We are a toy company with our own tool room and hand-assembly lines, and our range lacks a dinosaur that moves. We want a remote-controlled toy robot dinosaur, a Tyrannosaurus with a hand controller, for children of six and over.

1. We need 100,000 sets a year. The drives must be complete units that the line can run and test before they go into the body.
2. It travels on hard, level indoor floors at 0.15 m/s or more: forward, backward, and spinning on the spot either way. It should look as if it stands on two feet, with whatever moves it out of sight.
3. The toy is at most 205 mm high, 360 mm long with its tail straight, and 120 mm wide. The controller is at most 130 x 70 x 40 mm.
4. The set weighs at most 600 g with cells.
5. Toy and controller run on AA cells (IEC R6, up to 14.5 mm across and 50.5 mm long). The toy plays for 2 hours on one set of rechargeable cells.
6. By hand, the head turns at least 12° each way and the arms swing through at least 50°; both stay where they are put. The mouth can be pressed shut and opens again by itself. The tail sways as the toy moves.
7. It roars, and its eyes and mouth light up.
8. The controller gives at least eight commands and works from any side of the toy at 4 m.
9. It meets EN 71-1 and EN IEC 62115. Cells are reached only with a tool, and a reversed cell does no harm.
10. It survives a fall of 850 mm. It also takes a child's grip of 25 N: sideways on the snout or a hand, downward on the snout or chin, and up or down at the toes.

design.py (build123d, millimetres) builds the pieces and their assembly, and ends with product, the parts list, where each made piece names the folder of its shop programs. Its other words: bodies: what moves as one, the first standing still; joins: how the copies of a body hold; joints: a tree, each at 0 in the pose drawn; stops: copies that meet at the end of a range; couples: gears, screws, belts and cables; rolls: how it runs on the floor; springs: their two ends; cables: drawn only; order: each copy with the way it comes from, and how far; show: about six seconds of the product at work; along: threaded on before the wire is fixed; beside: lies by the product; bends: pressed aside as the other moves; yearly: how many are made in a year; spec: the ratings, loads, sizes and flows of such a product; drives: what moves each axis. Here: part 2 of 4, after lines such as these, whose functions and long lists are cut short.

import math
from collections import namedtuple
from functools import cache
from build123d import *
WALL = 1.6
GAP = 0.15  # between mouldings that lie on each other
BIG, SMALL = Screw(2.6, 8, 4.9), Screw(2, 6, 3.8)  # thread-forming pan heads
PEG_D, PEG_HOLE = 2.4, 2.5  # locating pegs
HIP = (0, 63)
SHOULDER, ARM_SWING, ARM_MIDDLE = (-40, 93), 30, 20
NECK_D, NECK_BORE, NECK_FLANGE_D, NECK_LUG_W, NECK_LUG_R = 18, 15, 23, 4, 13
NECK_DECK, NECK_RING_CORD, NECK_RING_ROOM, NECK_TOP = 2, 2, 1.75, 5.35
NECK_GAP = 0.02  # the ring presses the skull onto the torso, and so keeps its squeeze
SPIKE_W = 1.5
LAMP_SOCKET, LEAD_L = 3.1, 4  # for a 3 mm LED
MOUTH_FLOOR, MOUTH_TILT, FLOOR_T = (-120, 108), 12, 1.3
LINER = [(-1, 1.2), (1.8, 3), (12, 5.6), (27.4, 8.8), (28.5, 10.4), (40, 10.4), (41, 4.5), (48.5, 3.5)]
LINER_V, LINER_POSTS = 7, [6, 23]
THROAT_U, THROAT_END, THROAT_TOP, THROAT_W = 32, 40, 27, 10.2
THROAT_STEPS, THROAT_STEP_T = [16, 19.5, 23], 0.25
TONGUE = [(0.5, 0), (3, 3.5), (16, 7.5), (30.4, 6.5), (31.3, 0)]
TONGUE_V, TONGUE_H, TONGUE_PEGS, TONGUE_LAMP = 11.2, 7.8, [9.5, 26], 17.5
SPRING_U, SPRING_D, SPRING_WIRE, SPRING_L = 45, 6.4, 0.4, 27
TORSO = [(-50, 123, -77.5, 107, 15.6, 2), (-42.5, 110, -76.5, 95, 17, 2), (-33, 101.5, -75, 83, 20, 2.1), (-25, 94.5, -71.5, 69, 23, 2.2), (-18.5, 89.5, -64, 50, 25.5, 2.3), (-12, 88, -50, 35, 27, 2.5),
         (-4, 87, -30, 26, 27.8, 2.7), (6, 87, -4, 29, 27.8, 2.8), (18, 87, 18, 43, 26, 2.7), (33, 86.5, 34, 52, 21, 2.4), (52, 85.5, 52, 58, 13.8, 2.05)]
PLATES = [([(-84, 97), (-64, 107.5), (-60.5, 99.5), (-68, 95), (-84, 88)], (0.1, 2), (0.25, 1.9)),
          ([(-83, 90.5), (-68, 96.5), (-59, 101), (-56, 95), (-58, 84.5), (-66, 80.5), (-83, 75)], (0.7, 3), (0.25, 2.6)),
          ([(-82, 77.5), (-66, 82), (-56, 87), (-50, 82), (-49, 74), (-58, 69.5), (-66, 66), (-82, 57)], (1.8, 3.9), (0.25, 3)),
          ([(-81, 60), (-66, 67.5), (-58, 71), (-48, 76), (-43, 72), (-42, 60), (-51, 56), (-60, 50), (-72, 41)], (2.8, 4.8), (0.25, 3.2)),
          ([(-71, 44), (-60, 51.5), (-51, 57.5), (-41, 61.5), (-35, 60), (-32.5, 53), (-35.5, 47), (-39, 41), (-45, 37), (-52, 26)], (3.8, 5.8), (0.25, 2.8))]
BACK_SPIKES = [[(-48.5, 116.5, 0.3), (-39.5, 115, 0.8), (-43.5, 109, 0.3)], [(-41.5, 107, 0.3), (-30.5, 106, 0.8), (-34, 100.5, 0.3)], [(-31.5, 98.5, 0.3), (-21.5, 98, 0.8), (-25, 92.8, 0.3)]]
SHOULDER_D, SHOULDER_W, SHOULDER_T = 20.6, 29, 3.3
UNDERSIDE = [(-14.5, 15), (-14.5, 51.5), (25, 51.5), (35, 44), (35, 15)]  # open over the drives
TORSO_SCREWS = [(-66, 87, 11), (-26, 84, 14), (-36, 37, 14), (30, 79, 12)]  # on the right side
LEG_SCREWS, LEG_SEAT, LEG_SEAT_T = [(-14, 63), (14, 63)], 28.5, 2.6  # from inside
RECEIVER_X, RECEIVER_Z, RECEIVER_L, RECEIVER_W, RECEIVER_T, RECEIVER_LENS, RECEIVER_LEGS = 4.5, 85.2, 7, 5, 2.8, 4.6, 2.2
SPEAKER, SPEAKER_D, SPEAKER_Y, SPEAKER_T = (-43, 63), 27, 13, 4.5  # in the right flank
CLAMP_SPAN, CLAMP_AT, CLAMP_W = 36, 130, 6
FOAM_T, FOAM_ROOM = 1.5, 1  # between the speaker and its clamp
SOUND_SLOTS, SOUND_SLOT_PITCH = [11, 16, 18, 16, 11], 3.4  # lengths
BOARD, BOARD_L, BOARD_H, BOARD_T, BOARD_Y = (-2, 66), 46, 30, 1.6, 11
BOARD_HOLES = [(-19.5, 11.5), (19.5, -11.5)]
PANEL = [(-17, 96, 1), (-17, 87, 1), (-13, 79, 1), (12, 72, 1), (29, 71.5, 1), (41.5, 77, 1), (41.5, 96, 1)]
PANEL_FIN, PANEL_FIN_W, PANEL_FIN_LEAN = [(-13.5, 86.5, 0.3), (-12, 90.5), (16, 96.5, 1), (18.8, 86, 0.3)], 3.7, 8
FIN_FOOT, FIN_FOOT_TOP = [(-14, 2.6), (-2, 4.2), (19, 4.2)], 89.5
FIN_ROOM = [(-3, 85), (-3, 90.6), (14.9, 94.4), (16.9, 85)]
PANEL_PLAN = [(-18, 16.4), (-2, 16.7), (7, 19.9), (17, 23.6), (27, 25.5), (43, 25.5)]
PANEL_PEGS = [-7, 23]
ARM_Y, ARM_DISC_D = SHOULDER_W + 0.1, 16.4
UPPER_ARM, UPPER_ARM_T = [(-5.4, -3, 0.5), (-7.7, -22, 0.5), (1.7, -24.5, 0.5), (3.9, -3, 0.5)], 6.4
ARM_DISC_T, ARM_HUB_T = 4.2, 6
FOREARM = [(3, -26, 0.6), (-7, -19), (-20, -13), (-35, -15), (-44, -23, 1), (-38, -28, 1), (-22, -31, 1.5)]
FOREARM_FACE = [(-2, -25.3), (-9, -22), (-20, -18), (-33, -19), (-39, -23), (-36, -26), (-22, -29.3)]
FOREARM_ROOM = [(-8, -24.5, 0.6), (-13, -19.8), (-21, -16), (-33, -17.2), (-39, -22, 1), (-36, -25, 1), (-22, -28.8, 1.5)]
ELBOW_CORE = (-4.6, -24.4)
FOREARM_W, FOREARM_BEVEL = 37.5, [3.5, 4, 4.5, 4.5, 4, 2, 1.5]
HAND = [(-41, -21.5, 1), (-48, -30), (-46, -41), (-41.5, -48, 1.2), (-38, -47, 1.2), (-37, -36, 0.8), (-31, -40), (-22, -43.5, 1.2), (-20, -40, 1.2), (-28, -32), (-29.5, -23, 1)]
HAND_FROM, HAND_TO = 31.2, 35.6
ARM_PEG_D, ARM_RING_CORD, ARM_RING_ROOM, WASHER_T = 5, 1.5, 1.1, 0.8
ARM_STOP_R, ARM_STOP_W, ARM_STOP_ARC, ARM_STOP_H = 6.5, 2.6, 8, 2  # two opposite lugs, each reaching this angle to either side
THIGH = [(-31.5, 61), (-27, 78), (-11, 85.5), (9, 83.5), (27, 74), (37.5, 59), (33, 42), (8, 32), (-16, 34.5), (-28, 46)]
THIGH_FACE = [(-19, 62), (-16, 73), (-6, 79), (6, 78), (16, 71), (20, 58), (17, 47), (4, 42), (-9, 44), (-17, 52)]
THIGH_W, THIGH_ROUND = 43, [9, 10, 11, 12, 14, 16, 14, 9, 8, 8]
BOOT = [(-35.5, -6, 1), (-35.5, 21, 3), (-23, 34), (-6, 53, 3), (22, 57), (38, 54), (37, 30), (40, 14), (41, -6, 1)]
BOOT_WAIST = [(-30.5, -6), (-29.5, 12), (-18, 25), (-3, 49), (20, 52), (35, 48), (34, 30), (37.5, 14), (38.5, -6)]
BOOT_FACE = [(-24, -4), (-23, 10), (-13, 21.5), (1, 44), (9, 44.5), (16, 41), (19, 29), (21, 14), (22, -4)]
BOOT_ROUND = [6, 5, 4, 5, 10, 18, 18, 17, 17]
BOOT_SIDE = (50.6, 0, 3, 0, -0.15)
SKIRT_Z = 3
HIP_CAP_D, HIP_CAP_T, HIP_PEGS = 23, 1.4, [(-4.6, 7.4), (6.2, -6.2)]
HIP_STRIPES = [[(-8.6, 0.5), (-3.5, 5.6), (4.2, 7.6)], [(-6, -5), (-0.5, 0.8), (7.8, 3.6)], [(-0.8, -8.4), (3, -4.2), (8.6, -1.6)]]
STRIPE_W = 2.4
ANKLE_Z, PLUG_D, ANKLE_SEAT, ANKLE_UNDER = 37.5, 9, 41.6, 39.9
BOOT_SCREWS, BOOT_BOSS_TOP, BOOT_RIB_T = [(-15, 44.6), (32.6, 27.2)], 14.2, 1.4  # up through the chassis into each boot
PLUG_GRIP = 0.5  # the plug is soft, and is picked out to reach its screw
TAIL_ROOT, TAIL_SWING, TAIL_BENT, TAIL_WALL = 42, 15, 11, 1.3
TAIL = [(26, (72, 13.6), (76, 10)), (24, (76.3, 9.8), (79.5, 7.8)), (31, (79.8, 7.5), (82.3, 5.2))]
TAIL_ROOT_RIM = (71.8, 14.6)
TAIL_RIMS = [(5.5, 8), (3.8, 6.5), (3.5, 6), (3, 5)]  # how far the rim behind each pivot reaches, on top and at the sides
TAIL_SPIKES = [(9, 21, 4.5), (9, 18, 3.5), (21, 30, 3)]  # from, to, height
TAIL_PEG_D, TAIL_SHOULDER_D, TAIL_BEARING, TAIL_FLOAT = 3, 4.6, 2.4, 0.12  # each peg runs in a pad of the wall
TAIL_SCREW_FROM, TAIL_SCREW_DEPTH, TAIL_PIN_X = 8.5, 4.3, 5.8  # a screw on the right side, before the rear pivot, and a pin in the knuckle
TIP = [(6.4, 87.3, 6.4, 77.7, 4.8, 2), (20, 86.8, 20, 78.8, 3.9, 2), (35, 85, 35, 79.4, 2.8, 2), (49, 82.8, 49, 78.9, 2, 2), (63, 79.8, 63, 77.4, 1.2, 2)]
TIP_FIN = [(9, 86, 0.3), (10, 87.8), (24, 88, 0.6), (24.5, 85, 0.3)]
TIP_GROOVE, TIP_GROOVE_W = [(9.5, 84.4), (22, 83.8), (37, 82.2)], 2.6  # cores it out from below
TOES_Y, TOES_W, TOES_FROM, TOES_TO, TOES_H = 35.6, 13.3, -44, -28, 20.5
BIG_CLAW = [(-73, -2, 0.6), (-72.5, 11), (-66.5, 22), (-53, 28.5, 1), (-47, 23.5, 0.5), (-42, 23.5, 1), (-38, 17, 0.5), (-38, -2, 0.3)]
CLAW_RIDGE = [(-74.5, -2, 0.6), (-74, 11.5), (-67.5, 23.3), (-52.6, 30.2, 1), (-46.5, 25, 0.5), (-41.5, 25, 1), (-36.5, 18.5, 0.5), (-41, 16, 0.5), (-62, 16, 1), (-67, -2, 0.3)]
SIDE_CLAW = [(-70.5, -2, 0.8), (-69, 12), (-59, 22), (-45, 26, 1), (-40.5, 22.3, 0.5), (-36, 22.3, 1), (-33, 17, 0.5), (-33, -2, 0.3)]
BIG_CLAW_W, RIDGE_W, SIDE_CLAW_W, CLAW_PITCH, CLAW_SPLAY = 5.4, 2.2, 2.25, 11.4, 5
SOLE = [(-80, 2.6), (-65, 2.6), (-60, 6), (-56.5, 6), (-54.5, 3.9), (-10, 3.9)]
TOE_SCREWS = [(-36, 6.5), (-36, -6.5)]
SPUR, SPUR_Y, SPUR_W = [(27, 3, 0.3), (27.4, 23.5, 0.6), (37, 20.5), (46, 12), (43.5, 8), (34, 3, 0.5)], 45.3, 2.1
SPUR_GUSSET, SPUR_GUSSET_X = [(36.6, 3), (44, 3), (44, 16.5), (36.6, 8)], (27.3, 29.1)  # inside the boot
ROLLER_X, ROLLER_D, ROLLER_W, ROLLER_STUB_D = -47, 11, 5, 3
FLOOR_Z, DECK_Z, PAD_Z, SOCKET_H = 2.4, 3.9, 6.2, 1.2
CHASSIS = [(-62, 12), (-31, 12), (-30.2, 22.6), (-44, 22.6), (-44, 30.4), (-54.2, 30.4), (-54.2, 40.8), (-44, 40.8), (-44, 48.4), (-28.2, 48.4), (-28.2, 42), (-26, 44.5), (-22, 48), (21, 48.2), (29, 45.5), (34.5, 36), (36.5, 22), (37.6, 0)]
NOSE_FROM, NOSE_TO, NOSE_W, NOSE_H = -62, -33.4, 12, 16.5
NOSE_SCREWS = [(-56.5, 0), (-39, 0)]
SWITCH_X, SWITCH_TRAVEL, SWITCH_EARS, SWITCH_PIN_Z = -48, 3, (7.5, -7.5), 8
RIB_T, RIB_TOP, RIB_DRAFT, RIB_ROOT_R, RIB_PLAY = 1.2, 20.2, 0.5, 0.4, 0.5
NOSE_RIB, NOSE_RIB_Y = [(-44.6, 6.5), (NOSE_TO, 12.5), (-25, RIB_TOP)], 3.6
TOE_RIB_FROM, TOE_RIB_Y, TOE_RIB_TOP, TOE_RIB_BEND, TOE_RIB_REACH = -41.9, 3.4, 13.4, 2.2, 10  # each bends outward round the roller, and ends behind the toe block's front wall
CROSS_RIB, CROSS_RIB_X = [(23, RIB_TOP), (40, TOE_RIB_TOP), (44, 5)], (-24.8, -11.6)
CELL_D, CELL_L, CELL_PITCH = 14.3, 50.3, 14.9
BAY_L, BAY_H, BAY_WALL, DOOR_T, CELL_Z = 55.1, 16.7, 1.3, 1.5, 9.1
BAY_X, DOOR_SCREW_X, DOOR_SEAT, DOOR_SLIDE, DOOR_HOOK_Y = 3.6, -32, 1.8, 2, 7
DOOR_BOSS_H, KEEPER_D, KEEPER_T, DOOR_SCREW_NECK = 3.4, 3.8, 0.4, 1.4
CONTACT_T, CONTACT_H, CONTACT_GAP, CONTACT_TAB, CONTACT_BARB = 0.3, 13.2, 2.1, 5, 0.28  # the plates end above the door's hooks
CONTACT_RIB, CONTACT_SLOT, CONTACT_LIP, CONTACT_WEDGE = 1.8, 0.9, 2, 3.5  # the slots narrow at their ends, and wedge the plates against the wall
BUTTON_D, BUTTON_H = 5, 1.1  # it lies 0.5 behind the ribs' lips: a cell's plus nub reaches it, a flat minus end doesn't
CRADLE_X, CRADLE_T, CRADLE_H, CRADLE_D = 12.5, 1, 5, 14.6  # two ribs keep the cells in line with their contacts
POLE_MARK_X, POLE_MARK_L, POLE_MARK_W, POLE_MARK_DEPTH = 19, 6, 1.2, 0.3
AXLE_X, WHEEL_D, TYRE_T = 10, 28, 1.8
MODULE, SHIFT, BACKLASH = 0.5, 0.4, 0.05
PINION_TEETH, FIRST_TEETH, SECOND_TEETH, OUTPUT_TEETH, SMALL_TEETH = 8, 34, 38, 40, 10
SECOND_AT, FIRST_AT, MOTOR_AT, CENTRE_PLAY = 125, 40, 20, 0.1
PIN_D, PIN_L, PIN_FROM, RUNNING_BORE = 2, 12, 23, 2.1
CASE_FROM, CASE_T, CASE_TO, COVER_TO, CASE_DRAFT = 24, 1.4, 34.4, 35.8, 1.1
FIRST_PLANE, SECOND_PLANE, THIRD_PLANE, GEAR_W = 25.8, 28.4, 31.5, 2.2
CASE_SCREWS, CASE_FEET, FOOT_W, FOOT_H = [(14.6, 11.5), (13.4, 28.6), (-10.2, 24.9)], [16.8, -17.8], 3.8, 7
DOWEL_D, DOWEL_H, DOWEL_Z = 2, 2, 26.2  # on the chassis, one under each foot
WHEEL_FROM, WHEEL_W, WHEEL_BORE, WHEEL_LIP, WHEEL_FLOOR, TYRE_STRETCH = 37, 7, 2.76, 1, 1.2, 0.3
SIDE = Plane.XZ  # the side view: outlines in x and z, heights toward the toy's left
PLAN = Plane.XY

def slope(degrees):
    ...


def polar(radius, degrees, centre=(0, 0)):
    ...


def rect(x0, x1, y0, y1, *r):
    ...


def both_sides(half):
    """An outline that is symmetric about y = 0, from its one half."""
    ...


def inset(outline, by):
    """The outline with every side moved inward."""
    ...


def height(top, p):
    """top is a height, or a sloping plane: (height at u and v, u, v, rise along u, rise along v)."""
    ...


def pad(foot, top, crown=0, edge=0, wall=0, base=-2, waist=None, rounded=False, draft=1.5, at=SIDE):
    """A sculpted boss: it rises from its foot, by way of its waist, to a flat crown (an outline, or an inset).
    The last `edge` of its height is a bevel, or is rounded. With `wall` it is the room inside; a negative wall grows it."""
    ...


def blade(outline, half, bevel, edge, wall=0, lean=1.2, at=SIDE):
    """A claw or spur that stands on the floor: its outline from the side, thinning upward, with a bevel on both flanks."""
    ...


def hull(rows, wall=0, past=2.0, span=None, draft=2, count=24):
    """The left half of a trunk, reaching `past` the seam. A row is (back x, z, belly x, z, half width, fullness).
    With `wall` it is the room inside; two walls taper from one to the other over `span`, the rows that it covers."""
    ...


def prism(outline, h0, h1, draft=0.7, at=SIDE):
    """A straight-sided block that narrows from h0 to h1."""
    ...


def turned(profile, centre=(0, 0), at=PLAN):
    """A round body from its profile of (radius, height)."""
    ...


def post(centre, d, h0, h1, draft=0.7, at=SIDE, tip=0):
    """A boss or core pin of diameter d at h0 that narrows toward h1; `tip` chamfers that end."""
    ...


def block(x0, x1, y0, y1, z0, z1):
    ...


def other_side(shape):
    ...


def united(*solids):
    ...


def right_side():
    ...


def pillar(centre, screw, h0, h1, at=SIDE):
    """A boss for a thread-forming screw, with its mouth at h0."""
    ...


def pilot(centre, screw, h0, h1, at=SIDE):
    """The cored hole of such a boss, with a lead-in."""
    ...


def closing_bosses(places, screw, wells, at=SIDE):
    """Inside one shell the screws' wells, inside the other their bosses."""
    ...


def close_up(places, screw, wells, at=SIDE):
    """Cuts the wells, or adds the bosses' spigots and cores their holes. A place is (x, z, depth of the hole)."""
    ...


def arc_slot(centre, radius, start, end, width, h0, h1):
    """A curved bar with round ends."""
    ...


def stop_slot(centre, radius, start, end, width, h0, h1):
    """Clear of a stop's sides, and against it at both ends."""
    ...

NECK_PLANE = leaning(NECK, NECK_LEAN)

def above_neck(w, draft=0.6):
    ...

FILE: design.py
def make_mouth_liner():
    under = LINER_V - WALL
    with BuildPart() as liner:
        add(prism(both_sides(LINER), under, LINER_V, 1, PLAN))
        add(prism(both_sides([(THROAT_U, THROAT_W - 0.6), (THROAT_U + 1.9, THROAT_W - 0.3)]), under + 0.5, THROAT_TOP, 0.7, PLAN))
        for k, top in enumerate(reversed(THROAT_STEPS), 1):
            add(prism(both_sides([(THROAT_U - k * THROAT_STEP_T, THROAT_W - 1 - k / 5), (THROAT_U + 1, THROAT_W - 1 - k / 5)]), under + 0.7, top, 0.7, PLAN))
        for side in (1, -1):  # the cheeks of the throat
            wing = prism(rect(THROAT_U + 0.5, THROAT_END - 0.3, *sorted((side * (THROAT_W - 1.8), side * (THROAT_W - 0.1)))), under + 0.6, THROAT_TOP - 0.5, 0.6, PLAN)
            add(wing.cut(prism([(THROAT_U + 2, THROAT_TOP), (THROAT_END, THROAT_TOP - 7.5), (THROAT_END + 2, THROAT_TOP)], -15, 15, 0)))
        for u in LINER_POSTS:
            add([post((u, 0), 4, under + 0.5, FLOOR_T, 1, PLAN), post((u, 0), PEG_D, FLOOR_T + 0.5, 0, 0, PLAN, tip=0.3)])
        add([post((u, 0), 4.8, LINER_V - 0.5, TONGUE_V - 1, 1, PLAN) for u in TONGUE_PEGS])
        add(turned([(2.1, LINER_V - 0.5), (3.6, LINER_V - 0.5), (3.5, TONGUE_V - 0.3), (2.2, TONGUE_V - 0.3)], (TONGUE_LAMP, 0)))
        add(post((SPRING_U, 0), SPRING_D - 1.2, LINER_V - 0.5, LINER_V + 2.5, 4, PLAN, tip=0.5))
        add([post((u, 0), PEG_HOLE, TONGUE_V, LINER_V, 0, PLAN) for u in TONGUE_PEGS], mode=Mode.SUBTRACT)
        with Locations((TONGUE_LAMP, 0)):
            Hole(LAMP_SOCKET / 2)
    return liner.part


def tongue_body(wall=0):
    outline = both_sides(TONGUE)
    return pad(outline, TONGUE_V + TONGUE_H, [(19 + 0.2 * (u - 19), 0.25 * w) for u, w in outline], TONGUE_H - 0.7, wall, base=TONGUE_V - wall, rounded=True, draft=3, at=PLAN)


def make_tongue():
    with BuildPart() as tongue:
        add(tongue_body())
        add(tongue_body(WALL).cut(*(post((u, 0), 3.6, TONGUE_V - 3, TONGUE_V + 9, -1, PLAN) for u in TONGUE_PEGS)), mode=Mode.SUBTRACT)
        for u in TONGUE_PEGS:
            add([post((u, 0), 3.5, TONGUE_V + 0.5, TONGUE_V - 1, 1, PLAN), post((u, 0), PEG_D, TONGUE_V - 0.5, LINER_V + 0.4, 0, PLAN, tip=0.3)])
    return tongue.part


def coil_spring(d, wire, length):
    with BuildPart() as spring:
        with BuildSketch():
            Circle(d / 2)
            Circle(d / 2 - wire, mode=Mode.SUBTRACT)
        extrude(amount=length)
    return spring.part


def make_jaw_spring():
    return coil_spring(SPRING_D, SPRING_WIRE, SPRING_L)


# ---------------------------------------------------------------- torso, arms and legs


def trunk(wall=0):
    return hull(TORSO, wall, past=2 + wall / 2, span=(-wall / 20, len(TORSO) - 1 + wall / 20), count=31)


def shoulder_boss(wall=0):
    return post(SHOULDER, SHOULDER_D - 2 * wall, 1 + wall, SHOULDER_W - wall * SHOULDER_T / WALL, 1.2, tip=0 if wall else 0.9)


def chevron(x, rim, middle, radius):
    """All that lies behind a tail rim, which reaches further back at the sides than above and below."""
    top, side = (reach - slope(2.3) * (radius - 0.5) for reach in rim)
    far = top - (side - top) * 3 / radius
    return prism([(x + far, middle + radius + 3), (x + side, middle + 0.15 * radius), (x + side, middle - 0.15 * radius), (x + far, middle - radius - 3), (x + 30, middle - radius - 3), (x + 30, middle + radius + 3)], -1, 25, 3)


def peg_bearings(x, middle, radius):
    return Solid.make_cylinder(TAIL_PEG_D / 2 + 0.1, 2 * radius + 8, Plane((x, 0, middle - radius - 4)))


def socket_skin(k):
    """How high the outside of the k-th socket lies, over and under its pivot."""
    middle, radius, _ = tail_socket(k)
    length, front, _ = TAIL[k - 1] if k else (18, (69, 16.2), TAIL_ROOT_RIM)
    back = TAIL_RIMS[k][1] / length * 0.75
    return [(middle + way * radius) * (1 - back) + (front[0] + way * front[1]) * back for way in (1, -1)]


def bearing_pads(k, x):
    """Flat faces in the roof and the floor of the k-th socket, between which its knuckle turns."""
    top, bottom = socket_skin(k)
    start, lean = x - TAIL_SHOULDER_D / 2 - 1, slope(0.6) * 5
    return [prism(rect(start, x + 14, *span), -4, 20, -0.6) for span in ((top - TAIL_BEARING + lean, top + 5), (bottom - 5, bottom + TAIL_BEARING - lean))]


@cache
def torso_skin():
    with BuildPart() as skin:
        add(trunk())
        for outline, span, (thin, thick) in PLATES:
            add(hull(TORSO, (-thin, -thick), past=1.5, span=span, count=10) & prism(outline, -1, 32, 2))
        add(shoulder_boss())
        add([pad(spike, SPIKE_W, base=-1, draft=4) for spike in BACK_SPIKES])
        add([post(p, 9, 22, LEG_SEAT, 3) for p in LEG_SCREWS])
        add(above_neck(-NECK_GAP, -0.6), mode=Mode.SUBTRACT)
    return skin.part


def neck_spigot(wall=0):
    stem, flange = NECK_D / 2 - wall, NECK_FLANGE_D / 2
    under = NECK_DECK + NECK_RING_ROOM
    return turned([(0, -1), (stem, -1), (stem, under), (flange, under), (flange, NECK_TOP - 0.3), (stem, NECK_TOP), (0, NECK_TOP)], at=NECK_PLANE)


CLAMP_SCREWS = [polar(way * CLAMP_SPAN / 2, CLAMP_AT, SPEAKER) for way in (1, -1)]
CLAMP_Y = SPEAKER_Y - SPEAKER_T - FOAM_ROOM
BOARD_SCREWS = [(BOARD[0] + u, BOARD[1] - v) for u, v in BOARD_HOLES]
BOARD_RESTS = [(BOARD[0] - u, BOARD[1] - v) for u, v in BOARD_HOLES]
ARM_STOPS_AT = (90, 270)
ARM_STOP_FLOOR = ARM_Y - ARM_STOP_H - 0.25


def receiver_seat():
    """The receiver's pocket, and the slot for its legs."""
    half = RECEIVER_W / 2 + 0.15
    return [prism(rect(RECEIVER_X - 1, RECEIVER_X + RECEIVER_L + 0.3, RECEIVER_Z - 0.04, 95), -1, half, 0.6), prism(rect(RECEIVER_X - RECEIVER_LEGS - 1.4, RECEIVER_X - 0.1, 80, 94), -1, half + 0.3, 3)]


def torso_openings():
    """Over the drives, for the tail and its pegs, and for the infrared receiver and the back panel's pegs."""
    return [prism(UNDERSIDE, -5, 35, 3), chevron(TAIL_ROOT, TAIL_RIMS[0], *TAIL_ROOT_RIM), peg_bearings(TAIL_ROOT, *TAIL_ROOT_RIM),
            *receiver_seat(), *(post((x, 0), PEG_HOLE, 84, 92, 0, PLAN) for x in PANEL_PEGS)]


def sound_slots():
    x, low = SPEAKER[0], SPEAKER[1] - SOUND_SLOT_PITCH * (len(SOUND_SLOTS) - 1) / 2
    return [prism(rect(x - length / 2, x + length / 2, low + k * SOUND_SLOT_PITCH - 1.05, low + k * SOUND_SLOT_PITCH + 1.05), 28.5, 19.5, 3.2) for k, length in enumerate(SOUND_SLOTS)]


def torso_half(right):
    speaker_back = SPEAKER_Y - SPEAKER_T
    inside = [*closing_bosses(TORSO_SCREWS, BIG, right), above_neck(-GAP - WALL - 0.4, -0.6), *(post(p, 8, LEG_SEAT - LEG_SEAT_T - 1.6, 30, -3) for p in LEG_SCREWS),
              *bearing_pads(0, TAIL_ROOT), prism(rect(RECEIVER_X - 0.6, RECEIVER_X + RECEIVER_L + 1.6, RECEIVER_Z - 1.2, 90), -4, 20, -0.6)]
    if right:
        r = SPEAKER_D / 2 + 0.15
        inside += [turned([(r + 1.25, speaker_back + 1), (r + 1.7, 30), (r - 1, 30), (r - 0.65, SPEAKER_Y), (r, SPEAKER_Y), (r + 0.1, speaker_back + 1)], SPEAKER, SIDE),
                   *(pillar(p, SMALL, CLAMP_Y, 32) for p in CLAMP_SCREWS)]
    else:
        inside += [*(pillar(p, SMALL, BOARD_Y, 32) for p in BOARD_SCREWS), *(post(p, 2.4, BOARD_Y, 32, -1.2) for p in BOARD_RESTS)]
    with BuildPart() as torso:
        add(torso_skin())
        add(trunk(WALL).fuse(shoulder_boss(WALL)).cut(*inside), mode=Mode.SUBTRACT)
        # Neck: hollow spigot with its flange, and a stop lug in front and behind
        add([neck_spigot(), prism(rect(-NECK_LUG_R, NECK_LUG_R, -NECK_LUG_W / 2, NECK_LUG_W / 2), -0.8, NECK_DECK - 0.2, 0, NECK_PLANE)])
        add(post((0, 0), NECK_BORE, -4, NECK_TOP + 1, 0, NECK_PLANE), mode=Mode.SUBTRACT)
        add(right_side(), mode=Mode.SUBTRACT)
        add(torso_openings(), mode=Mode.SUBTRACT)
        # Shoulder: bearing, and the grooves that end the arm's swing
        add(post(SHOULDER, ARM_PEG_D + 0.25, 24, 31, 0), mode=Mode.SUBTRACT)
        reach = ARM_SWING + ARM_STOP_ARC
        add([stop_slot(SHOULDER, ARM_STOP_R, a - ARM_MIDDLE - reach, a - ARM_MIDDLE + reach, ARM_STOP_W, ARM_STOP_FLOOR, 31) for a in ARM_STOPS_AT], mode=Mode.SUBTRACT)
        add([turned([(0, 20), (2.8, 20), (2.7, LEG_SEAT - LEG_SEAT_T), (1.4, LEG_SEAT - LEG_SEAT_T), (1.4, 31), (0, 31)], p, SIDE) for p in LEG_SCREWS], mode=Mode.SUBTRACT)
        close_up(TORSO_SCREWS, BIG, right)
        if right:
            add([pilot(p, SMALL, CLAMP_Y, CLAMP_Y + 7) for p in CLAMP_SCREWS], mode=Mode.SUBTRACT)
            add(sound_slots(), mode=Mode.SUBTRACT)
            mirror(about=Plane.XZ, mode=Mode.REPLACE)
        else:
            add([pilot(p, SMALL, BOARD_Y, BOARD_Y + 8) for p in BOARD_SCREWS], mode=Mode.SUBTRACT)
    return torso.part


def make_torso_left():
    return torso_half(False)


def make_torso_right():
    return torso_half(True)


def make_speaker_clamp():
    with BuildPart() as clamp:
        with BuildSketch():
            SlotCenterToCenter(CLAMP_SPAN, CLAMP_W)
            Circle(7)
        extrude(amount=WALL)
        with Locations((CLAMP_SPAN / 2, 0), (-CLAMP_SPAN / 2, 0)):
            Hole(SMALL.d / 2 + 0.15)
        Hole(3)
    return clamp.part


def thigh(wall=0):
    return pad(THIGH, THIGH_W, THIGH_FACE, THIGH_ROUND, wall, base=-2.4 - wall / 2, rounded=True, draft=1.6)


def boot(wall=0):
    return pad(BOOT, BOOT_SIDE, BOOT_FACE, BOOT_ROUND, wall, base=-2 - wall / 2, waist=BOOT_WAIST, rounded=True, draft=0.3)


def fin_rooms():
    """Under the fin's foot for the receiver's body, and up in the fin for its lens."""
    half, low = PANEL_FIN_W - 1.1, FIN_ROOM[0][1]
    lens = prism([(-half, low), (half, low), (half - 12 * slope(PANEL_FIN_LEAN), low + 12), (12 * slope(PANEL_FIN_LEAN) - half, low + 12)], -20, 25, 0, Plane.YZ) & prism([(FIN_ROOM[0][0] - 0.2, low), *FIN_ROOM[1:]], -5, 5, 0)
    return [prism(rect(RECEIVER_X - RECEIVER_LEGS - 0.8, RECEIVER_X + RECEIVER_L + 0.5, -RECEIVER_W / 2 - 0.4, RECEIVER_W / 2 + 0.4), low - 0.5, RECEIVER_Z + RECEIVER_T + 0.25, 2, PLAN), lens]


def make_back_panel():
    low = FIN_ROOM[0][1]
    flank = prism([(PANEL_FIN_W, low), (PANEL_FIN_W - 13 * slope(PANEL_FIN_LEAN), low + 13), (8, low + 13), (8, low)], -20, 25, 0, Plane.YZ)
    with BuildPart() as panel:
        add(hull(TORSO, -GAP - 1.5, past=1.5, span=(3.5, 9.9), count=18) & pad(PANEL, 32, base=-1, draft=0))
        add(pad(PANEL_FIN, PANEL_FIN_W + 0.5, base=-0.7, draft=0).cut(other_side(flank)))
        add(prism(both_sides(FIN_FOOT), 87.4, FIN_FOOT_TOP, 8, PLAN))
        add(trunk(-GAP), mode=Mode.SUBTRACT)
        add(thigh(-0.4), mode=Mode.SUBTRACT)
        add(prism(both_sides(PANEL_PLAN), 70, 100, 0, PLAN), mode=Mode.INTERSECT)
        add(right_side(), mode=Mode.SUBTRACT)
        mirror(about=Plane.XZ)
        for room in fin_rooms():
            add(room, mode=Mode.SUBTRACT)
        add([post((x, 0), PEG_D, 88.2, 84.6, 0, PLAN, tip=0.3) for x in PANEL_PEGS])
    return panel.part


ARM_PEG_END = SHOULDER_W - SHOULDER_T - ARM_RING_ROOM


def arm_rooms():
    """Inside the forearm and the elbow, and under the hand."""
    return [pad(FOREARM_ROOM, FOREARM_W - 1.9, 2, 2.6, base=ARM_Y - 1, draft=2), post(ELBOW_CORE, 3, ARM_Y - 1, ARM_Y + 4, 3, tip=0.4), pad(HAND, HAND_FROM + 0.3, wall=-0.07, base=ARM_Y - 1)]


@cache
def make_arm_left():
    r, disc, hub = ARM_DISC_D / 2, ARM_Y + ARM_DISC_T, ARM_Y + ARM_HUB_T
    with BuildPart() as arm:
        add(turned([(0, ARM_Y), (r, ARM_Y), (r - 0.1, disc - 0.7), (r - 0.9, disc), (5.4, disc), (4.9, hub), (0.8, hub), (0.6, hub - 0.4), (0, hub - 0.4)], at=SIDE))
        add(pad(UPPER_ARM, ARM_Y + UPPER_ARM_T, 0.8, 0.8, base=ARM_Y))
        add(pad(FOREARM, FOREARM_W, FOREARM_FACE, FOREARM_BEVEL, base=ARM_Y))
        *rooms, hand_room = arm_rooms()
        add(hand_room, mode=Mode.SUBTRACT)
        add(pad(HAND, HAND_TO, 1.1, 1.6, base=HAND_FROM))
        add(rooms, mode=Mode.SUBTRACT)
        add([post((0, 0), ARM_PEG_D, ARM_Y + 0.5, ARM_PEG_END, 0, tip=0.3), *(arc_slot((0, 0), ARM_STOP_R, a - ARM_STOP_ARC, a + ARM_STOP_ARC, ARM_STOP_W, ARM_Y - ARM_STOP_H, ARM_Y + 0.5) for a in ARM_STOPS_AT)])
        add(pilot((0, 0), SMALL, ARM_PEG_END, hub - 2), mode=Mode.SUBTRACT)
    return arm.part


def make_arm_right():
    with BuildPart() as arm:
        add(other_side(make_arm_left()))
    return arm.part


ANKLE = (AXLE_X, ANKLE_Z)
HIP_FLOOR = THIGH_W - HIP_CAP_T + 0.3


def nose_opening():
    return prism(rect(-45, -28.5, -8, NOSE_H + 1.1), -5, NOSE_W + 0.2, 3)


def toe_pocket(wall=0):
    """With `wall`, the wall round it, which ends above the chassis."""
    return prism(rect(-45, TOES_TO + 0.2 + wall, DECK_Z + 0.7 if wall else -8, TOES_H + 0.3 + wall), *((TOES_Y - TOES_W - 0.3 - wall, 60, -0.7) if wall else (TOES_Y - TOES_W - 0.3, 60, -0.5)))


def boot_rib_way():
    """Through the toe pocket's wall, for the toe ribs."""
    inner, outer, draft = 15, TOES_Y + TOE_RIB_Y + RIB_T / 2 + RIB_PLAY, 3
    return prism(rect(TOES_TO - 1.1, TOES_TO + 4, 0, TOE_RIB_TOP + RIB_PLAY + slope(draft) * (outer - inner)), inner, outer, draft)


def skirt_openings():
    """Under a boot's hem, and for the toes and the heel spur."""
    hem = [(-50, -12), (50, -12), (50, SKIRT_Z), (TOES_TO + 5, SKIRT_Z), (TOES_TO + 3, DECK_Z + 0.1), (-50, DECK_Z + 0.1)]
    return [prism(hem, -5, 60, -0.6), toe_pocket(), prism(rect(SPUR[0][0] - 0.65, 45, -8, SPUR[1][1] + 0.65), 53, SPUR_Y - SPUR_W - 0.2, 3)]


def boot_bosses():
    """Upright bosses for the chassis screws, each on a rib from the wall: the first from the side, the second from the heel."""
    (x0, y0), (x1, y1), t = *BOOT_SCREWS, BOOT_RIB_T / 2
    ribs = (rect(x0 - t, x0 + t, -y0 - 8, -y0), rect(x1, x1 + 8, -y1 - t, -y1 + t))
    return [pillar((x, -y), SMALL, PAD_Z, BOOT_BOSS_TOP, PLAN).fuse(prism(rib, PAD_Z + 0.3, BOOT_BOSS_TOP, -0.7, PLAN)) for (x, y), rib in zip(BOOT_SCREWS, ribs)]


def leg_half(right):
    inside = [post(HIP, HIP_CAP_D + 3, HIP_FLOOR - 1.4, 45, -20), post(ANKLE, PLUG_D + 2.6, ANKLE_UNDER, 50, -3), toe_pocket(1.3),
              *(pillar(p, BIG, LEG_SEAT, 45) for p in LEG_SCREWS), *boot_bosses()]
    with BuildPart() as leg:
        add([thigh(), boot()])
        add(thigh(WALL).fuse(boot(WALL)).cut(*inside), mode=Mode.SUBTRACT)
        add(trunk(-GAP), mode=Mode.SUBTRACT)
        for opening in (*skirt_openings(), nose_opening(), boot_rib_way()):
            add(opening, mode=Mode.SUBTRACT)
        add(right_side(), mode=Mode.SUBTRACT)
        add([post(HIP, HIP_CAP_D + 0.3, HIP_FLOOR, 45, -3), *(post((HIP[0] + way * u, HIP[1] + v), PEG_HOLE, 39, 45, 0) for way in [-1 if right else 1] for u, v in HIP_PEGS)], mode=Mode.SUBTRACT)
        add([post(ANKLE, PLUG_D + 0.1, ANKLE_SEAT, 50, -1), post(ANKLE, BIG.d + 0.6, 38, 45, 0)], mode=Mode.SUBTRACT)
        add([*(pilot(p, BIG, LEG_SEAT, LEG_SEAT + 10) for p in LEG_SCREWS), *(pilot((x, -y), SMALL, PAD_Z, BOOT_BOSS_TOP - 1.4, PLAN) for x, y in BOOT_SCREWS)], mode=Mode.SUBTRACT)
        if right:
            mirror(about=Plane.XZ, mode=Mode.REPLACE)
    return leg.part


def make_leg_left():
    return leg_half(False)


def make_leg_right():
    return leg_half(True)


def make_hip_cap():
    with BuildPart() as cap:
        with BuildSketch():
            Circle(HIP_CAP_D / 2)
        extrude(amount=HIP_CAP_T)
        chamfer(cap.edges().sort_by(Axis.Z)[-1], 0.4)
        with BuildSketch():
            for stripe in HIP_STRIPES:
                SlotArc(Edge.make_three_point_arc(*stripe), STRIPE_W)
        extrude(amount=HIP_CAP_T, mode=Mode.SUBTRACT)
        add([post(p, PEG_D, 0.5, -1.8, 0, PLAN, tip=0.3) for p in HIP_PEGS])
    return cap.part


PLUG_H = height(BOOT_SIDE, ANKLE) - ANKLE_SEAT

def make_ankle_plug():
    r = (PLUG_D + PLUG_GRIP) / 2
    with BuildPart() as plug:
        add(turned([(r - 1.3, 0), (r - 0.3, 0), (r, 0.3), (r - 0.07, PLUG_H - 0.4), (r - 0.5, PLUG_H), (0, PLUG_H), (0, PLUG_H - 1.3), (r - 1.4, PLUG_H - 1.3)]))
    return plug.part


# ---------------------------------------------------------------- tail


def tail_socket(k):
    """The middle and radius of the rim that the k-th knuckle sits in, and its wall."""
    return (*TAIL[k - 1][2], TAIL_WALL) if k else (*TAIL_ROOT_RIM, WALL)


def knuckle_radius(k):
    """So thick that it meets the rim in front of it at the end of its swing."""
    middle, radius, wall = tail_socket(k)
    return (radius - wall) * math.cos(math.radians(TAIL_SWING)) - TAIL_RIMS[k][1] * math.sin(math.radians(TAIL_SWING))


def tail_front(k):
    """Where the k-th segment widens, clear of the rim in front of it: on top and at the sides."""
    return TAIL_RIMS[k][0] + 1.2, TAIL_RIMS[k][1] + tail_socket(k)[1] * slope(TAIL_SWING) + 0.5


def knuckle(k, wall=0):
    r, nose = knuckle_radius(k) - wall, min(3.6, knuckle_radius(k) + 0.4) - wall
    along = Plane((0, 0, tail_socket(k)[0]), x_dir=(0, 1, 0), z_dir=(1, 0, 0))
    return turned([(0, -nose - 0.1 * r), (0.2 * r, -nose - 0.1 * r), (0.6 * r, -nose), (r, 0.5), (r, tail_front(k)[1] + 1 + wall), (0, tail_front(k)[1] + 1 + wall)], at=along)


def pivot_pegs(k):
    """The two upright pegs on a knuckle, with a shoulder under each."""
    top, bottom = socket_skin(k)
    r, shoulder = TAIL_PEG_D / 2, min(TAIL_SHOULDER_D / 2, knuckle_radius(k) - 0.3)
    high, low = top - TAIL_BEARING - TAIL_FLOAT, bottom + TAIL_BEARING + TAIL_FLOAT
    return turned([(0, bottom + 0.3), (r, bottom + 0.3), (r, low), (shoulder, low), (shoulder, high), (r, high), (r, top - 0.1), (0, top - 0.1)])


def tail_tube(k, wall=0):
    length, (z0, r0), (z1, r1) = TAIL[k]
    x0, x1 = tail_front(k)[0], length + TAIL_RIMS[k + 1][1]
    rows = [(x, z + r, x, z - r, r, 2) for x, z, r in ((x0, z0, r0), ((x0 + x1) / 2, (z0 + z1) / 2, (r0 + r1) / 2), (x1, z1, r1))]
    tube = hull(rows, wall, past=1.5 + wall / 2, span=(-0.2, 2.2 + wall / 10), count=4)
    top, side = tail_front(k)
    return tube & prism([(top + wall - 1, z0 + r0 + 2), (side + wall, z0 + 0.3 * r0), (side + wall, z0 - 0.3 * r0), (top + wall - 1, z0 - r0 - 2), (60, z0 - r0 - 2), (60, z0 + r0 + 2)], -4, 20, 1)


def tail_screw(k):
    length, (z0, _), (z1, _) = TAIL[k]
    x, x0, x1 = length - TAIL_SCREW_FROM, tail_front(k)[0], length + TAIL_RIMS[k + 1][1]
    return x, z0 + (z1 - z0) * (x - x0) / (x1 - x0), TAIL_SCREW_DEPTH


def tail_half(k, right):
    length, (z0, r0), (z1, r1) = TAIL[k]
    start, end, rise = TAIL_SPIKES[k]
    back, pin = z0 + r0 - 0.6, (TAIL_PIN_X, tail_socket(k)[0])
    inside = [post(pin, 4.3, -4, 20, -1.2), *closing_bosses([tail_screw(k)], SMALL, right), *bearing_pads(k + 1, length)]
    with BuildPart() as tail:
        add([tail_tube(k), knuckle(k), pivot_pegs(k)])
        add(pad([(start, back, 0.3), (end - 2, back + 0.6 + rise, 1), (end + 0.5, back + rise, 0.6), (end, back, 0.3)], SPIKE_W, base=-1, draft=4))
        add(tail_tube(k, TAIL_WALL).fuse(knuckle(k, TAIL_WALL)).cut(*inside), mode=Mode.SUBTRACT)
        add([chevron(length, TAIL_RIMS[k + 1], z1, r1), peg_bearings(length, z1, r1)], mode=Mode.SUBTRACT)
        add(right_side(), mode=Mode.SUBTRACT)
        close_up([tail_screw(k)], SMALL, right)
        if right:
            add(post(pin, PEG_HOLE + 0.15, -1, min(knuckle_radius(k) - TAIL_WALL, 6), 1.2), mode=Mode.SUBTRACT)
            mirror(about=Plane.XZ, mode=Mode.REPLACE)
        else:
            add(post(pin, PEG_D, 0.5, -2.5, 0, tip=0.3))
    return tail.part


def make_tail_root_left():
    return tail_half(0, False)


def make_tail_root_right():
    return tail_half(0, True)


def make_tail_middle_left():
    return tail_half(1, False)


def make_tail_middle_right():
    return tail_half(1, True)


def make_tail_end_left():
    return tail_half(2, False)


def make_tail_end_right():
    return tail_half(2, True)


def tip_groove():
    start, end, floor = TIP_GROOVE[0][0], TIP_GROOVE[-1][0], 60
    slot = prism(rect(start - 0.6, end + 0.6, -TIP_GROOVE_W / 2 - 0.4, TIP_GROOVE_W / 2 + 0.4), floor, 86, 1.5, PLAN)
    return slot & prism([(start - 2, floor), (start - 2, TIP_GROOVE[0][1]), *TIP_GROOVE[1:-1], (end + 2, TIP_GROOVE[-1][1]), (end + 2, floor)], -5, 5, 0)


def make_tail_tip():
    last = len(TAIL)
    with BuildPart() as tip:
        add(hull(TIP, past=0.6, count=9) & prism(rect(TIP[0][0], 80, 70, 95), -1, 8, 1.5))
        add(pad(TIP_FIN, 1.1, base=-0.4, draft=4))
        add(right_side(), mode=Mode.SUBTRACT)
        mirror(about=Plane.XZ)
        add([knuckle(last), pivot_pegs(last)])
        add(tip_groove(), mode=Mode.SUBTRACT)
    return tip.part


# ---------------------------------------------------------------- cell bay, shared by the toy and its controller


def cell_rows(cells):
    return [((cells - 1) / 2 - k) * CELL_PITCH for k in range(cells)]


def contact_places(cells):
    """(end of the bay, middle y, cells that it spans) for contacts that put the cells in series."""
    y = cell_rows(cells)
    return [(1, y[0], 1), (-1, (y[0] + y[1]) / 2, 2), *([(1, (y[1] + y[2]) / 2, 2), (-1, y[2], 1)] if cells == 3 else [(1, y[1], 1)])]


def minus_ends(cells):
    """(end of the bay, y) for the flat end of each cell."""
    return list(zip((1, -1, 1), cell_rows(cells)))


def pole_marks(cells, at):
    """Plus and minus in the bay's roof, as IEC 62115 asks."""
    a, b = POLE_MARK_L / 2, POLE_MARK_W / 2
    bars = [(end * way * POLE_MARK_X, y, u, v) for end, y in minus_ends(cells) for way, u, v in ((1, b, a), (-1, b, a), (-1, a, b))]
    return [prism(rect(x - u, x + u, y - v, y + v), BAY_H - 0.1, BAY_H + POLE_MARK_DEPTH, 10, at) for x, y, u, v in bars]


def bay_box(cells, at, less=0):
    x, y = BAY_L / 2 + BAY_WALL + 0.35 - less, cells * CELL_PITCH / 2 + BAY_WALL + 0.15 - less
    return prism(rect(-x, x, -y, y), 0.7, BAY_H + BAY_WALL - less, 0.6, at)


def bay_room(cells, at):
    """The cells' room, less their cradles and the ribs that the contacts slide in behind."""
    x, y = BAY_L / 2, cells * CELL_PITCH / 2
    room = prism(rect(-x, x, -y + 0.05, y - 0.05), BAY_H, 0.5, -0.6, at)
    wedge = [(x - CONTACT_SLOT - 0.3, BAY_H + 0.5), (x - CONTACT_T + 0.04, BAY_H + 0.5), (x - CONTACT_T + 0.02, BAY_H - CONTACT_WEDGE / 2), (x - CONTACT_SLOT - 0.3, BAY_H - CONTACT_WEDGE)]
    for end in (1, -1):
        cradle = prism(rect(end * CRADLE_X - CRADLE_T / 2, end * CRADLE_X + CRADLE_T / 2, -y - 1, y + 1), BAY_H + 1, BAY_H - CRADLE_H, 0.7, at)
        room = room.cut(cradle.cut(*(post((row, CELL_Z), CRADLE_D, -x, x, 0, at * Plane.YZ) for row in cell_rows(cells))))
        edges = {round(middle + way * span * CELL_PITCH / 2, 2) for side, middle, span in contact_places(cells) if side == end for way in (1, -1)}
        for edge in edges:
            rib = both_sides([(x + 1, CONTACT_RIB / 2), (x - CONTACT_SLOT, CONTACT_RIB / 2), (x - CONTACT_SLOT, 2.2), (x - CONTACT_LIP, 2.2)])
            room = room.cut(prism([(end * u, edge + v) for u, v in rib], BAY_H + 1, BAY_H - CONTACT_H, 0.6, at))
            room = room.cut(prism([(end * u, v) for u, v in wedge], -edge - 2, -edge + 2, 0, at * SIDE))
    return room


def door_outline(cells, more=0, slide=0):
    x, y, ear = BAY_L / 2 + 0.2 + more, cells * CELL_PITCH / 2 + 0.6 + more, 3.6 + more
    return both_sides([(DOOR_SCREW_X - ear - slide, ear), (-x - slide, ear), (-x - slide, y), (x, y)])


def door_hook_slots(at):
    return [prism(rect(BAY_L / 2 - 3, BAY_L / 2 + BAY_WALL + 0.6, y - 2.9, y + 2.9), -0.5, DOOR_T + 1.5, 3, at) for y in (DOOR_HOOK_Y, -DOOR_HOOK_Y)]


def cut_bay(cells, at):
    """Adds the bay to a floor, with the recess and boss for its door and the slots for the contacts' tabs."""
    add([bay_box(cells, at), prism(inset(door_outline(cells, 0.15, DOOR_SLIDE), -1.2), 0.7, DOOR_T + 1.2, 0, at) & prism(rect(-45, -BAY_L / 2, -40, 40), 0, 9, 0, at)])
    add([prism(rect(DOOR_SCREW_X - 4.4 - DOOR_SLIDE, -BAY_L / 2 - 0.5, -4.4, 4.4), 0.7, DOOR_BOSS_H + 1.2, 2, at), post((DOOR_SCREW_X, 0), 4.4, DOOR_T, 8, 2, at)])
    add([bay_room(cells, at), prism(door_outline(cells, 0.15, DOOR_SLIDE), -1, DOOR_T, 0, at), *door_hook_slots(at)], mode=Mode.SUBTRACT)
    add(prism(rect(DOOR_SCREW_X - 3.2 - DOOR_SLIDE, DOOR_SCREW_X + 3.2, -3.2, 3.2), 1, DOOR_BOSS_H, 0, at), mode=Mode.SUBTRACT)
    add([pilot((DOOR_SCREW_X, 0), SMALL, DOOR_BOSS_H, 9, at), *pole_marks(cells, at)], mode=Mode.SUBTRACT)
    add([prism(rect(*sorted((end * (BAY_L / 2 - 1), end * BAY_L / 2)), y - 2, y + 2), BAY_H - 1, BAY_H + 3, 0, at) for end, y, span in contact_places(cells) if span == 1], mode=Mode.SUBTRACT)


def cell_door(cells):
    """As its captive screw comes out, it tips open by 4 degrees about its hooks, and then slides off."""
    x = BAY_L / 2
    with BuildPart() as door:
        add(prism(door_outline(cells), 0, DOOR_T, 0, PLAN))
        add(post((DOOR_SCREW_X, 0), 6.2, 0.5, DOOR_BOSS_H, 2, PLAN))
        for y in (DOOR_HOOK_Y, -DOOR_HOOK_Y):
            add(prism([(x - 1, 0), (x + 1.5, 0), (x + 1.5, DOOR_T + 0.2), (x + 3.3, DOOR_T + 0.2), (x + 3.3, DOOR_T + 1.3), (x + 0.1, DOOR_T + 1.3), (x + 0.1, DOOR_T), (x - 1, DOOR_T)], -y - 2.5, -y + 2.5, 0))
        add([post((DOOR_SCREW_X, 0), SMALL.head + 0.4, DOOR_SEAT, -1, -2, PLAN), post((DOOR_SCREW_X, 0), SMALL.d + 0.2, 0, 5, 0, PLAN)], mode=Mode.SUBTRACT)
        add(post((DOOR_SCREW_X, 0), KEEPER_D + 0.2, DOOR_BOSS_H - KEEPER_T, 5, 0, PLAN), mode=Mode.SUBTRACT)
    return door.part


def make_battery_door():
    return cell_door(3)


def make_remote_door():
    return cell_door(2)


def contact_outline(span):
    """With a barb on each edge that bites into the bay's slot."""
    half, tab = (span * CELL_PITCH - CONTACT_GAP) / 2, [(1.5, CONTACT_H, 0.3), (1.5, CONTACT_H + CONTACT_TAB, 0.5)]
    edge = [(half, 0, 0.5), (half, CONTACT_H - 4.3, 0.15), (half + CONTACT_BARB, CONTACT_H - 4, 0.15), (half + CONTACT_BARB, CONTACT_H - 3, 0.5), (half, CONTACT_H - 1.5, 0.5), (half, CONTACT_H, 0.5), *(tab if span == 1 else [])]
    return [*edge, *((-x, y, r) for x, y, r in reversed(edge))]


BUTTON_Y = CELL_Z - BAY_H + CONTACT_H


def cell_contact(span):
    """A plate with an embossed button for each cell, which is the plus contact or centres the minus spring; a single one has a tab for its lead."""
    r = BUTTON_D / 2
    button = [(0, 0), (r + BUTTON_H, 0), (r, BUTTON_H), (0, BUTTON_H)]
    with BuildPart() as contact:
        with BuildSketch() as plate:
            Polygon(*(p[:2] for p in contact_outline(span)), align=None)
            for x, y, radius in contact_outline(span):
                fillet(plate.vertices().sort_by_distance((x, y))[0], radius)
        extrude(amount=CONTACT_T)
        add([Pos(0, 0, CONTACT_T) * turned(button, (x, BUTTON_Y)) for x in cell_rows(span)])
        add([turned(button, (x, BUTTON_Y)) for x in cell_rows(span)], mode=Mode.SUBTRACT)
    return contact.part


def make_single_contact():
    return cell_contact(1)


def make_double_contact():
    return cell_contact(2)


# ---------------------------------------------------------------- base

BAY_PLANE = Plane((BAY_X, 0, FLOOR_Z))
AXLE_Z = WHEEL_D / 2
FOOT_SCREWS = [(AXLE_X - side * u, side * (CASE_FROM + CASE_TO + CASE_T) / 2) for u in CASE_FEET for side in (1, -1)]
SOCKET_SCREWS = [*NOSE_SCREWS, *((x, side * TOES_Y + y) for side in (1, -1) for x, y in TOE_SCREWS)]
BODY_SCREWS = [(x, side * y) for x, y in BOOT_SCREWS for side in (1, -1)]
CHASSIS_SCREWS = [*SOCKET_SCREWS, *FOOT_SCREWS, *BODY_SCREWS]
CHASSIS_SEAT = PAD_Z - 1.6


def foot_pads():
    """They slope with the draft of the gearboxes' feet, so that each box stands upright."""
    above = prism([(CASE_FROM, PAD_Z), (CASE_TO, PAD_Z + slope(CASE_DRAFT) * (CASE_TO - CASE_FROM)), (CASE_TO, PAD_Z + 2), (CASE_FROM, PAD_Z + 2)], -BAY_L, BAY_L, 0, Plane.YZ)
    return [post(p, 6.8, DECK_Z - 0.5, PAD_Z + 1, 3, PLAN).cut(above, other_side(above)) for p in FOOT_SCREWS]


def gusset_rib(top_edge, middle, at):
    """An upright rib on the chassis, `middle` from the plane in which its top edge is drawn."""
    start, end, foot = top_edge[0][0], top_edge[-1][0], DECK_Z - 0.5
    along, across = (start, end), (middle - RIB_T / 2, middle + RIB_T / 2)
    plan = rect(*along, *across) if at is SIDE else rect(*across, *along)
    return prism(plan, foot, RIB_TOP + 1, RIB_DRAFT, PLAN) & prism([(start, FLOOR_Z), *top_edge, (end, FLOOR_Z)], -BAY_L, BAY_L, 0, at)


def chassis_ribs():
    """Those of the right side."""
    x, y, bend, corner = TOE_RIB_FROM, TOE_RIB_Y - RIB_T / 2, TOE_RIB_BEND, RIB_T * slope(22.5)
    outer = [(CROSS_RIB_X[-1], y), (x + bend, y), (x, y + bend), (x, TOE_RIB_REACH)]
    inner = [(x + RIB_T, TOE_RIB_REACH), (x + RIB_T, y + bend + corner), (x + bend + corner, y + RIB_T), (CROSS_RIB_X[-1], y + RIB_T)]
    toe = prism([*outer, *inner], DECK_Z - 0.5, TOE_RIB_TOP, RIB_DRAFT, PLAN)
    return [gusset_rib(NOSE_RIB, NOSE_RIB_Y, SIDE), *(Pos(0, TOES_Y) * rib for rib in (toe, other_side(toe))), *(gusset_rib(CROSS_RIB, u, Plane.YZ) for u in CROSS_RIB_X)]


def make_chassis():
    with BuildPart() as chassis:
        add(prism(both_sides(CHASSIS), FLOOR_Z, DECK_Z, 0, PLAN))
        for rib in chassis_ribs():
            add([rib, other_side(rib)])
        fillet(chassis.edges().filter_by_position(Axis.Z, DECK_Z - 0.1, TOE_RIB_TOP - 1).filter_by(lambda edge: edge.is_interior), RIB_ROOT_R)
        add([post(p, 6.4 if p in BODY_SCREWS else 6.8, DECK_Z - 0.5, PAD_Z + SOCKET_H * (p in SOCKET_SCREWS), 3, PLAN) for p in SOCKET_SCREWS + BODY_SCREWS])
        add(foot_pads())
        # Sockets for the bosses of nose cover and toes; dowels for the gearboxes, the second of each with flats
        add([turned([(0, PAD_Z), (SMALL.d + 0.07, PAD_Z), (SMALL.d + 0.1, PAD_Z + SOCKET_H - 0.3), (SMALL.d + 0.7, PAD_Z + SOCKET_H + 0.3), (0, PAD_Z + SOCKET_H + 0.3)], p) for p in SOCKET_SCREWS], mode=Mode.SUBTRACT)
        for side in (1, -1):
            for u, half in zip(CASE_FEET, (DOWEL_D, 0.35 * DOWEL_D)):
                x, y = AXLE_X - side * u, side * DOWEL_Z
                add([post((x, y), DOWEL_D + 0.8, DECK_Z - 0.5, PAD_Z - 0.2, 3, PLAN), post((x, y), DOWEL_D, PAD_Z - 0.5, PAD_Z + DOWEL_H, 0, PLAN, tip=0.4) & block(x - half, x + half, y - 2, y + 2, 0, 10)])
        add([Pos(0, side * SPUR_Y) * blade(SPUR, SPUR_W, 0.8, 0.8) for side in (1, -1)])
        gusset = prism(rect(*SPUR_GUSSET_X, 36.4, 44), DECK_Z - 0.5, 17, 0.7, PLAN) & prism(SPUR_GUSSET, 20, 35, 0, Plane.YZ)
        for brace in (gusset, prism(rect(24.4, 29.6, 31.5, 44), DECK_Z - 0.5, PAD_Z - 0.2, 3, PLAN)):  # from each spur to a gearbox's foot
            add([brace, other_side(brace)])
        cut_bay(3, BAY_PLANE)
        add([post((SWITCH_X, y), 2, DECK_Z - 0.5, DECK_Z + 1.6, 0, PLAN, tip=0.3) for y in SWITCH_EARS])
        add([post(p, SMALL.head + 0.4, CHASSIS_SEAT, 1, -2, PLAN) for p in CHASSIS_SCREWS], mode=Mode.SUBTRACT)
        with BuildSketch(Plane.XY.offset(1)):
            with Locations(CHASSIS_SCREWS):
                Circle(SMALL.d / 2 + 0.15)
            with Locations((SWITCH_X, 0)):
                Rectangle(3.4, 3.4 + SWITCH_TRAVEL)
            for side in (1, -1):  # for the rollers, the gearboxes' sumps and the wheels
                with Locations((ROLLER_X, side * TOES_Y)):
                    Rectangle(ROLLER_D + 0.6, ROLLER_W + 2.3)
                with Locations((AXLE_X, side * (CASE_FROM + COVER_TO + 0.7) / 2)):
                    Rectangle(20, COVER_TO - CASE_FROM + 0.9)
                with Locations((AXLE_X, side * (WHEEL_FROM + WHEEL_W / 2))):
                    Rectangle(22, WHEEL_W + 1.4)
        extrude(amount=PAD_Z, mode=Mode.SUBTRACT)
    return chassis.part


def nose_body(wall=0):
    return pad(rect(NOSE_FROM, NOSE_TO, -NOSE_W, NOSE_W, 1.2), NOSE_H - 0.5, 1.8, 1.8, wall, base=DECK_Z - wall, draft=1, at=PLAN)


def wire_way():
    return prism(rect(NOSE_TO - 3, NOSE_TO + 1, -8, 8), 2, 13.2, 2, PLAN)


def make_nose_cover():
    ribs = [prism(rect(SWITCH_X - 2.4, SWITCH_X + 2.4, *sorted((side * 8.9, side * 12))), DECK_Z + 0.5, NOSE_H, -0.7, PLAN) for side in (1, -1)]
    with BuildPart() as nose:
        add(nose_body())
        add([prism(rect(-54, -52, -9, 9), NOSE_H - 1, NOSE_H, 20, PLAN), prism(rect(-45, -36, -8, 8), NOSE_H - 1, NOSE_H, 20, PLAN)])
        add(nose_body(WALL).cut(*ribs, *(pillar(p, SMALL, PAD_Z, NOSE_H, PLAN) for p in NOSE_SCREWS)), mode=Mode.SUBTRACT)
        add([pilot(p, SMALL, PAD_Z, NOSE_H - 2, PLAN) for p in NOSE_SCREWS], mode=Mode.SUBTRACT)
        add(post((-48.5, 0), 1.6, NOSE_H - 1.1, NOSE_H + 1, 0, PLAN), mode=Mode.SUBTRACT)
        add(wire_way(), mode=Mode.SUBTRACT)
    return nose.part


def under_sole(more=0):
    return prism([*((x, z + more) for x, z in SOLE), (SOLE[-1][0], -8), (SOLE[0][0], -8)], -25, 25, 0)


def toe_root(wall=0):
    return pad(rect(TOES_FROM, TOES_TO, -TOES_W, TOES_W, 1.5), TOES_H, 2, 2, wall, base=-1 - wall, draft=1.2, at=PLAN)


def toe_rooms(wall):
    return [toe_root(wall), blade(BIG_CLAW, BIG_CLAW_W, 3, 2.6, wall)]


def roller_notches():
    r, z = ROLLER_STUB_D / 2 + 0.1, ROLLER_D / 2 - 0.1
    return post((ROLLER_X, z), 2 * r, -6, 6, 0).fuse(block(ROLLER_X - r, ROLLER_X + r, -6, 6, 2, z))


def toe_rib_way():
    """Through the rear wall, for the toe ribs."""
    top, draft = TOE_RIB_TOP + RIB_PLAY, 3
    half = TOE_RIB_Y + RIB_T / 2 + RIB_PLAY + slope(draft) * (top - FLOOR_Z)
    return prism(rect(TOES_TO - 3, TOES_TO + 1, -half, half), FLOOR_Z, top, draft, PLAN)


def make_toes():
    with BuildPart() as toes:
        add(toe_root())
        add([blade(BIG_CLAW, BIG_CLAW_W, 3, 2.6), blade(CLAW_RIDGE, RIDGE_W, 0.6, 0.6)])
        for side in (1, -1):
            add(Pos(SIDE_CLAW[-1][0], side * CLAW_PITCH) * Rot(0, 0, -side * CLAW_SPLAY) * Pos(-SIDE_CLAW[-1][0]) * blade(SIDE_CLAW, SIDE_CLAW_W, 1, 0.8))
        add(united(*toe_rooms(WALL)).cut(*(pillar(p, SMALL, PAD_Z, 25, PLAN) for p in TOE_SCREWS)), mode=Mode.SUBTRACT)
        add(under_sole(), mode=Mode.SUBTRACT)
        add([pilot(p, SMALL, PAD_Z, PAD_Z + 7.5, PLAN) for p in TOE_SCREWS], mode=Mode.SUBTRACT)
        add([roller_notches(), toe_rib_way()], mode=Mode.SUBTRACT)
    return toes.part


def make_roller():
    r, w, stub = ROLLER_D / 2, ROLLER_W / 2, ROLLER_STUB_D / 2
    half = [(0, BIG_CLAW_W - 0.2), (stub - 0.3, BIG_CLAW_W - 0.2), (stub, BIG_CLAW_W - 0.5), (stub, 3.4), (stub + 0.45, 3.4), (stub + 0.5, 0.9), (r - 1.5, 0.9), (r - 1.4, w), (r - 0.6, w), (r, w - 1.5)]
    with BuildPart() as roller:
        add(turned([*half, *((a, -b) for a, b in reversed(half))]))
    return roller.part


# ---------------------------------------------------------------- gearbox

SECOND = polar(MODULE * (SMALL_TEETH + OUTPUT_TEETH) / 2 + CENTRE_PLAY, SECOND_AT)
FIRST = polar(MODULE * (SMALL_TEETH + SECOND_TEETH) / 2 + CENTRE_PLAY, FIRST_AT, SECOND)
MOTOR = polar(MODULE * (PINION_TEETH + FIRST_TEETH) / 2 + CENTRE_PLAY, MOTOR_AT, FIRST)
ANKLE_BOSS = (0, ANKLE_Z - AXLE_Z)
CASE_FLOOR = CASE_FROM + CASE_T
FOOT_Y = PAD_Z - AXLE_Z
FOOT_PLANE = Plane((0, FOOT_Y, (CASE_FLOOR + CASE_TO) / 2), x_dir=(1, 0, 0), z_dir=(0, 1, 0))
DOWEL_HOLES = [(u, FOOT_PLANE.origin.Z - DOWEL_Z) for u in CASE_FEET]


def gear_face(teeth, shift):
    """Involute teeth of 20 degrees, the first of them on +x."""
    angle = math.radians(20)
    pitch = MODULE * teeth / 2
    base, root, tip = pitch * math.cos(angle), pitch + MODULE * (shift - 1.25), pitch + MODULE * (shift + (0.85 if shift > 0 else 1.15))
    involute = lambda a: math.tan(a) - a
    thickness = MODULE * (math.pi / 2 + 2 * shift * math.tan(angle)) - BACKLASH
    half = lambda r: math.degrees(thickness / (2 * pitch) + involute(angle) - involute(math.acos(min(base / r, 1))))
    radii, edges = (root, (max(root, base) + tip) / 2, tip), []
    for k in range(teeth):
        middle = 360 * k / teeth
        up, down = ([polar(r, middle + way * half(r)) for r in radii] for way in (-1, 1))
        edges += [Edge.make_three_point_arc(*up), Edge.make_line(up[-1], down[-1]), Edge.make_three_point_arc(*down[::-1]), Edge.make_line(down[0], polar(root, middle + 360 / teeth - half(root)))]
    return Face(Wire(edges))


def toothed(teeth, h0, h1):
    return Solid.extrude(Pos(0, 0, h0) * gear_face(teeth, SHIFT if teeth < 17 else -SHIFT), (0, 0, h1 - h0))


def make_first_gear():
    with BuildPart() as gear:
        add([toothed(FIRST_TEETH, FIRST_PLANE, FIRST_PLANE + GEAR_W), toothed(SMALL_TEETH, FIRST_PLANE + GEAR_W, SECOND_PLANE + GEAR_W + 0.2)])
        Hole(RUNNING_BORE / 2, depth=40)
    return gear.part


def make_second_gear():
    with BuildPart() as gear:
        add([toothed(SECOND_TEETH, SECOND_PLANE, SECOND_PLANE + GEAR_W), toothed(SMALL_TEETH, SECOND_PLANE + GEAR_W, CASE_TO - 0.4)])
        Hole(RUNNING_BORE / 2, depth=40)
    return gear.part
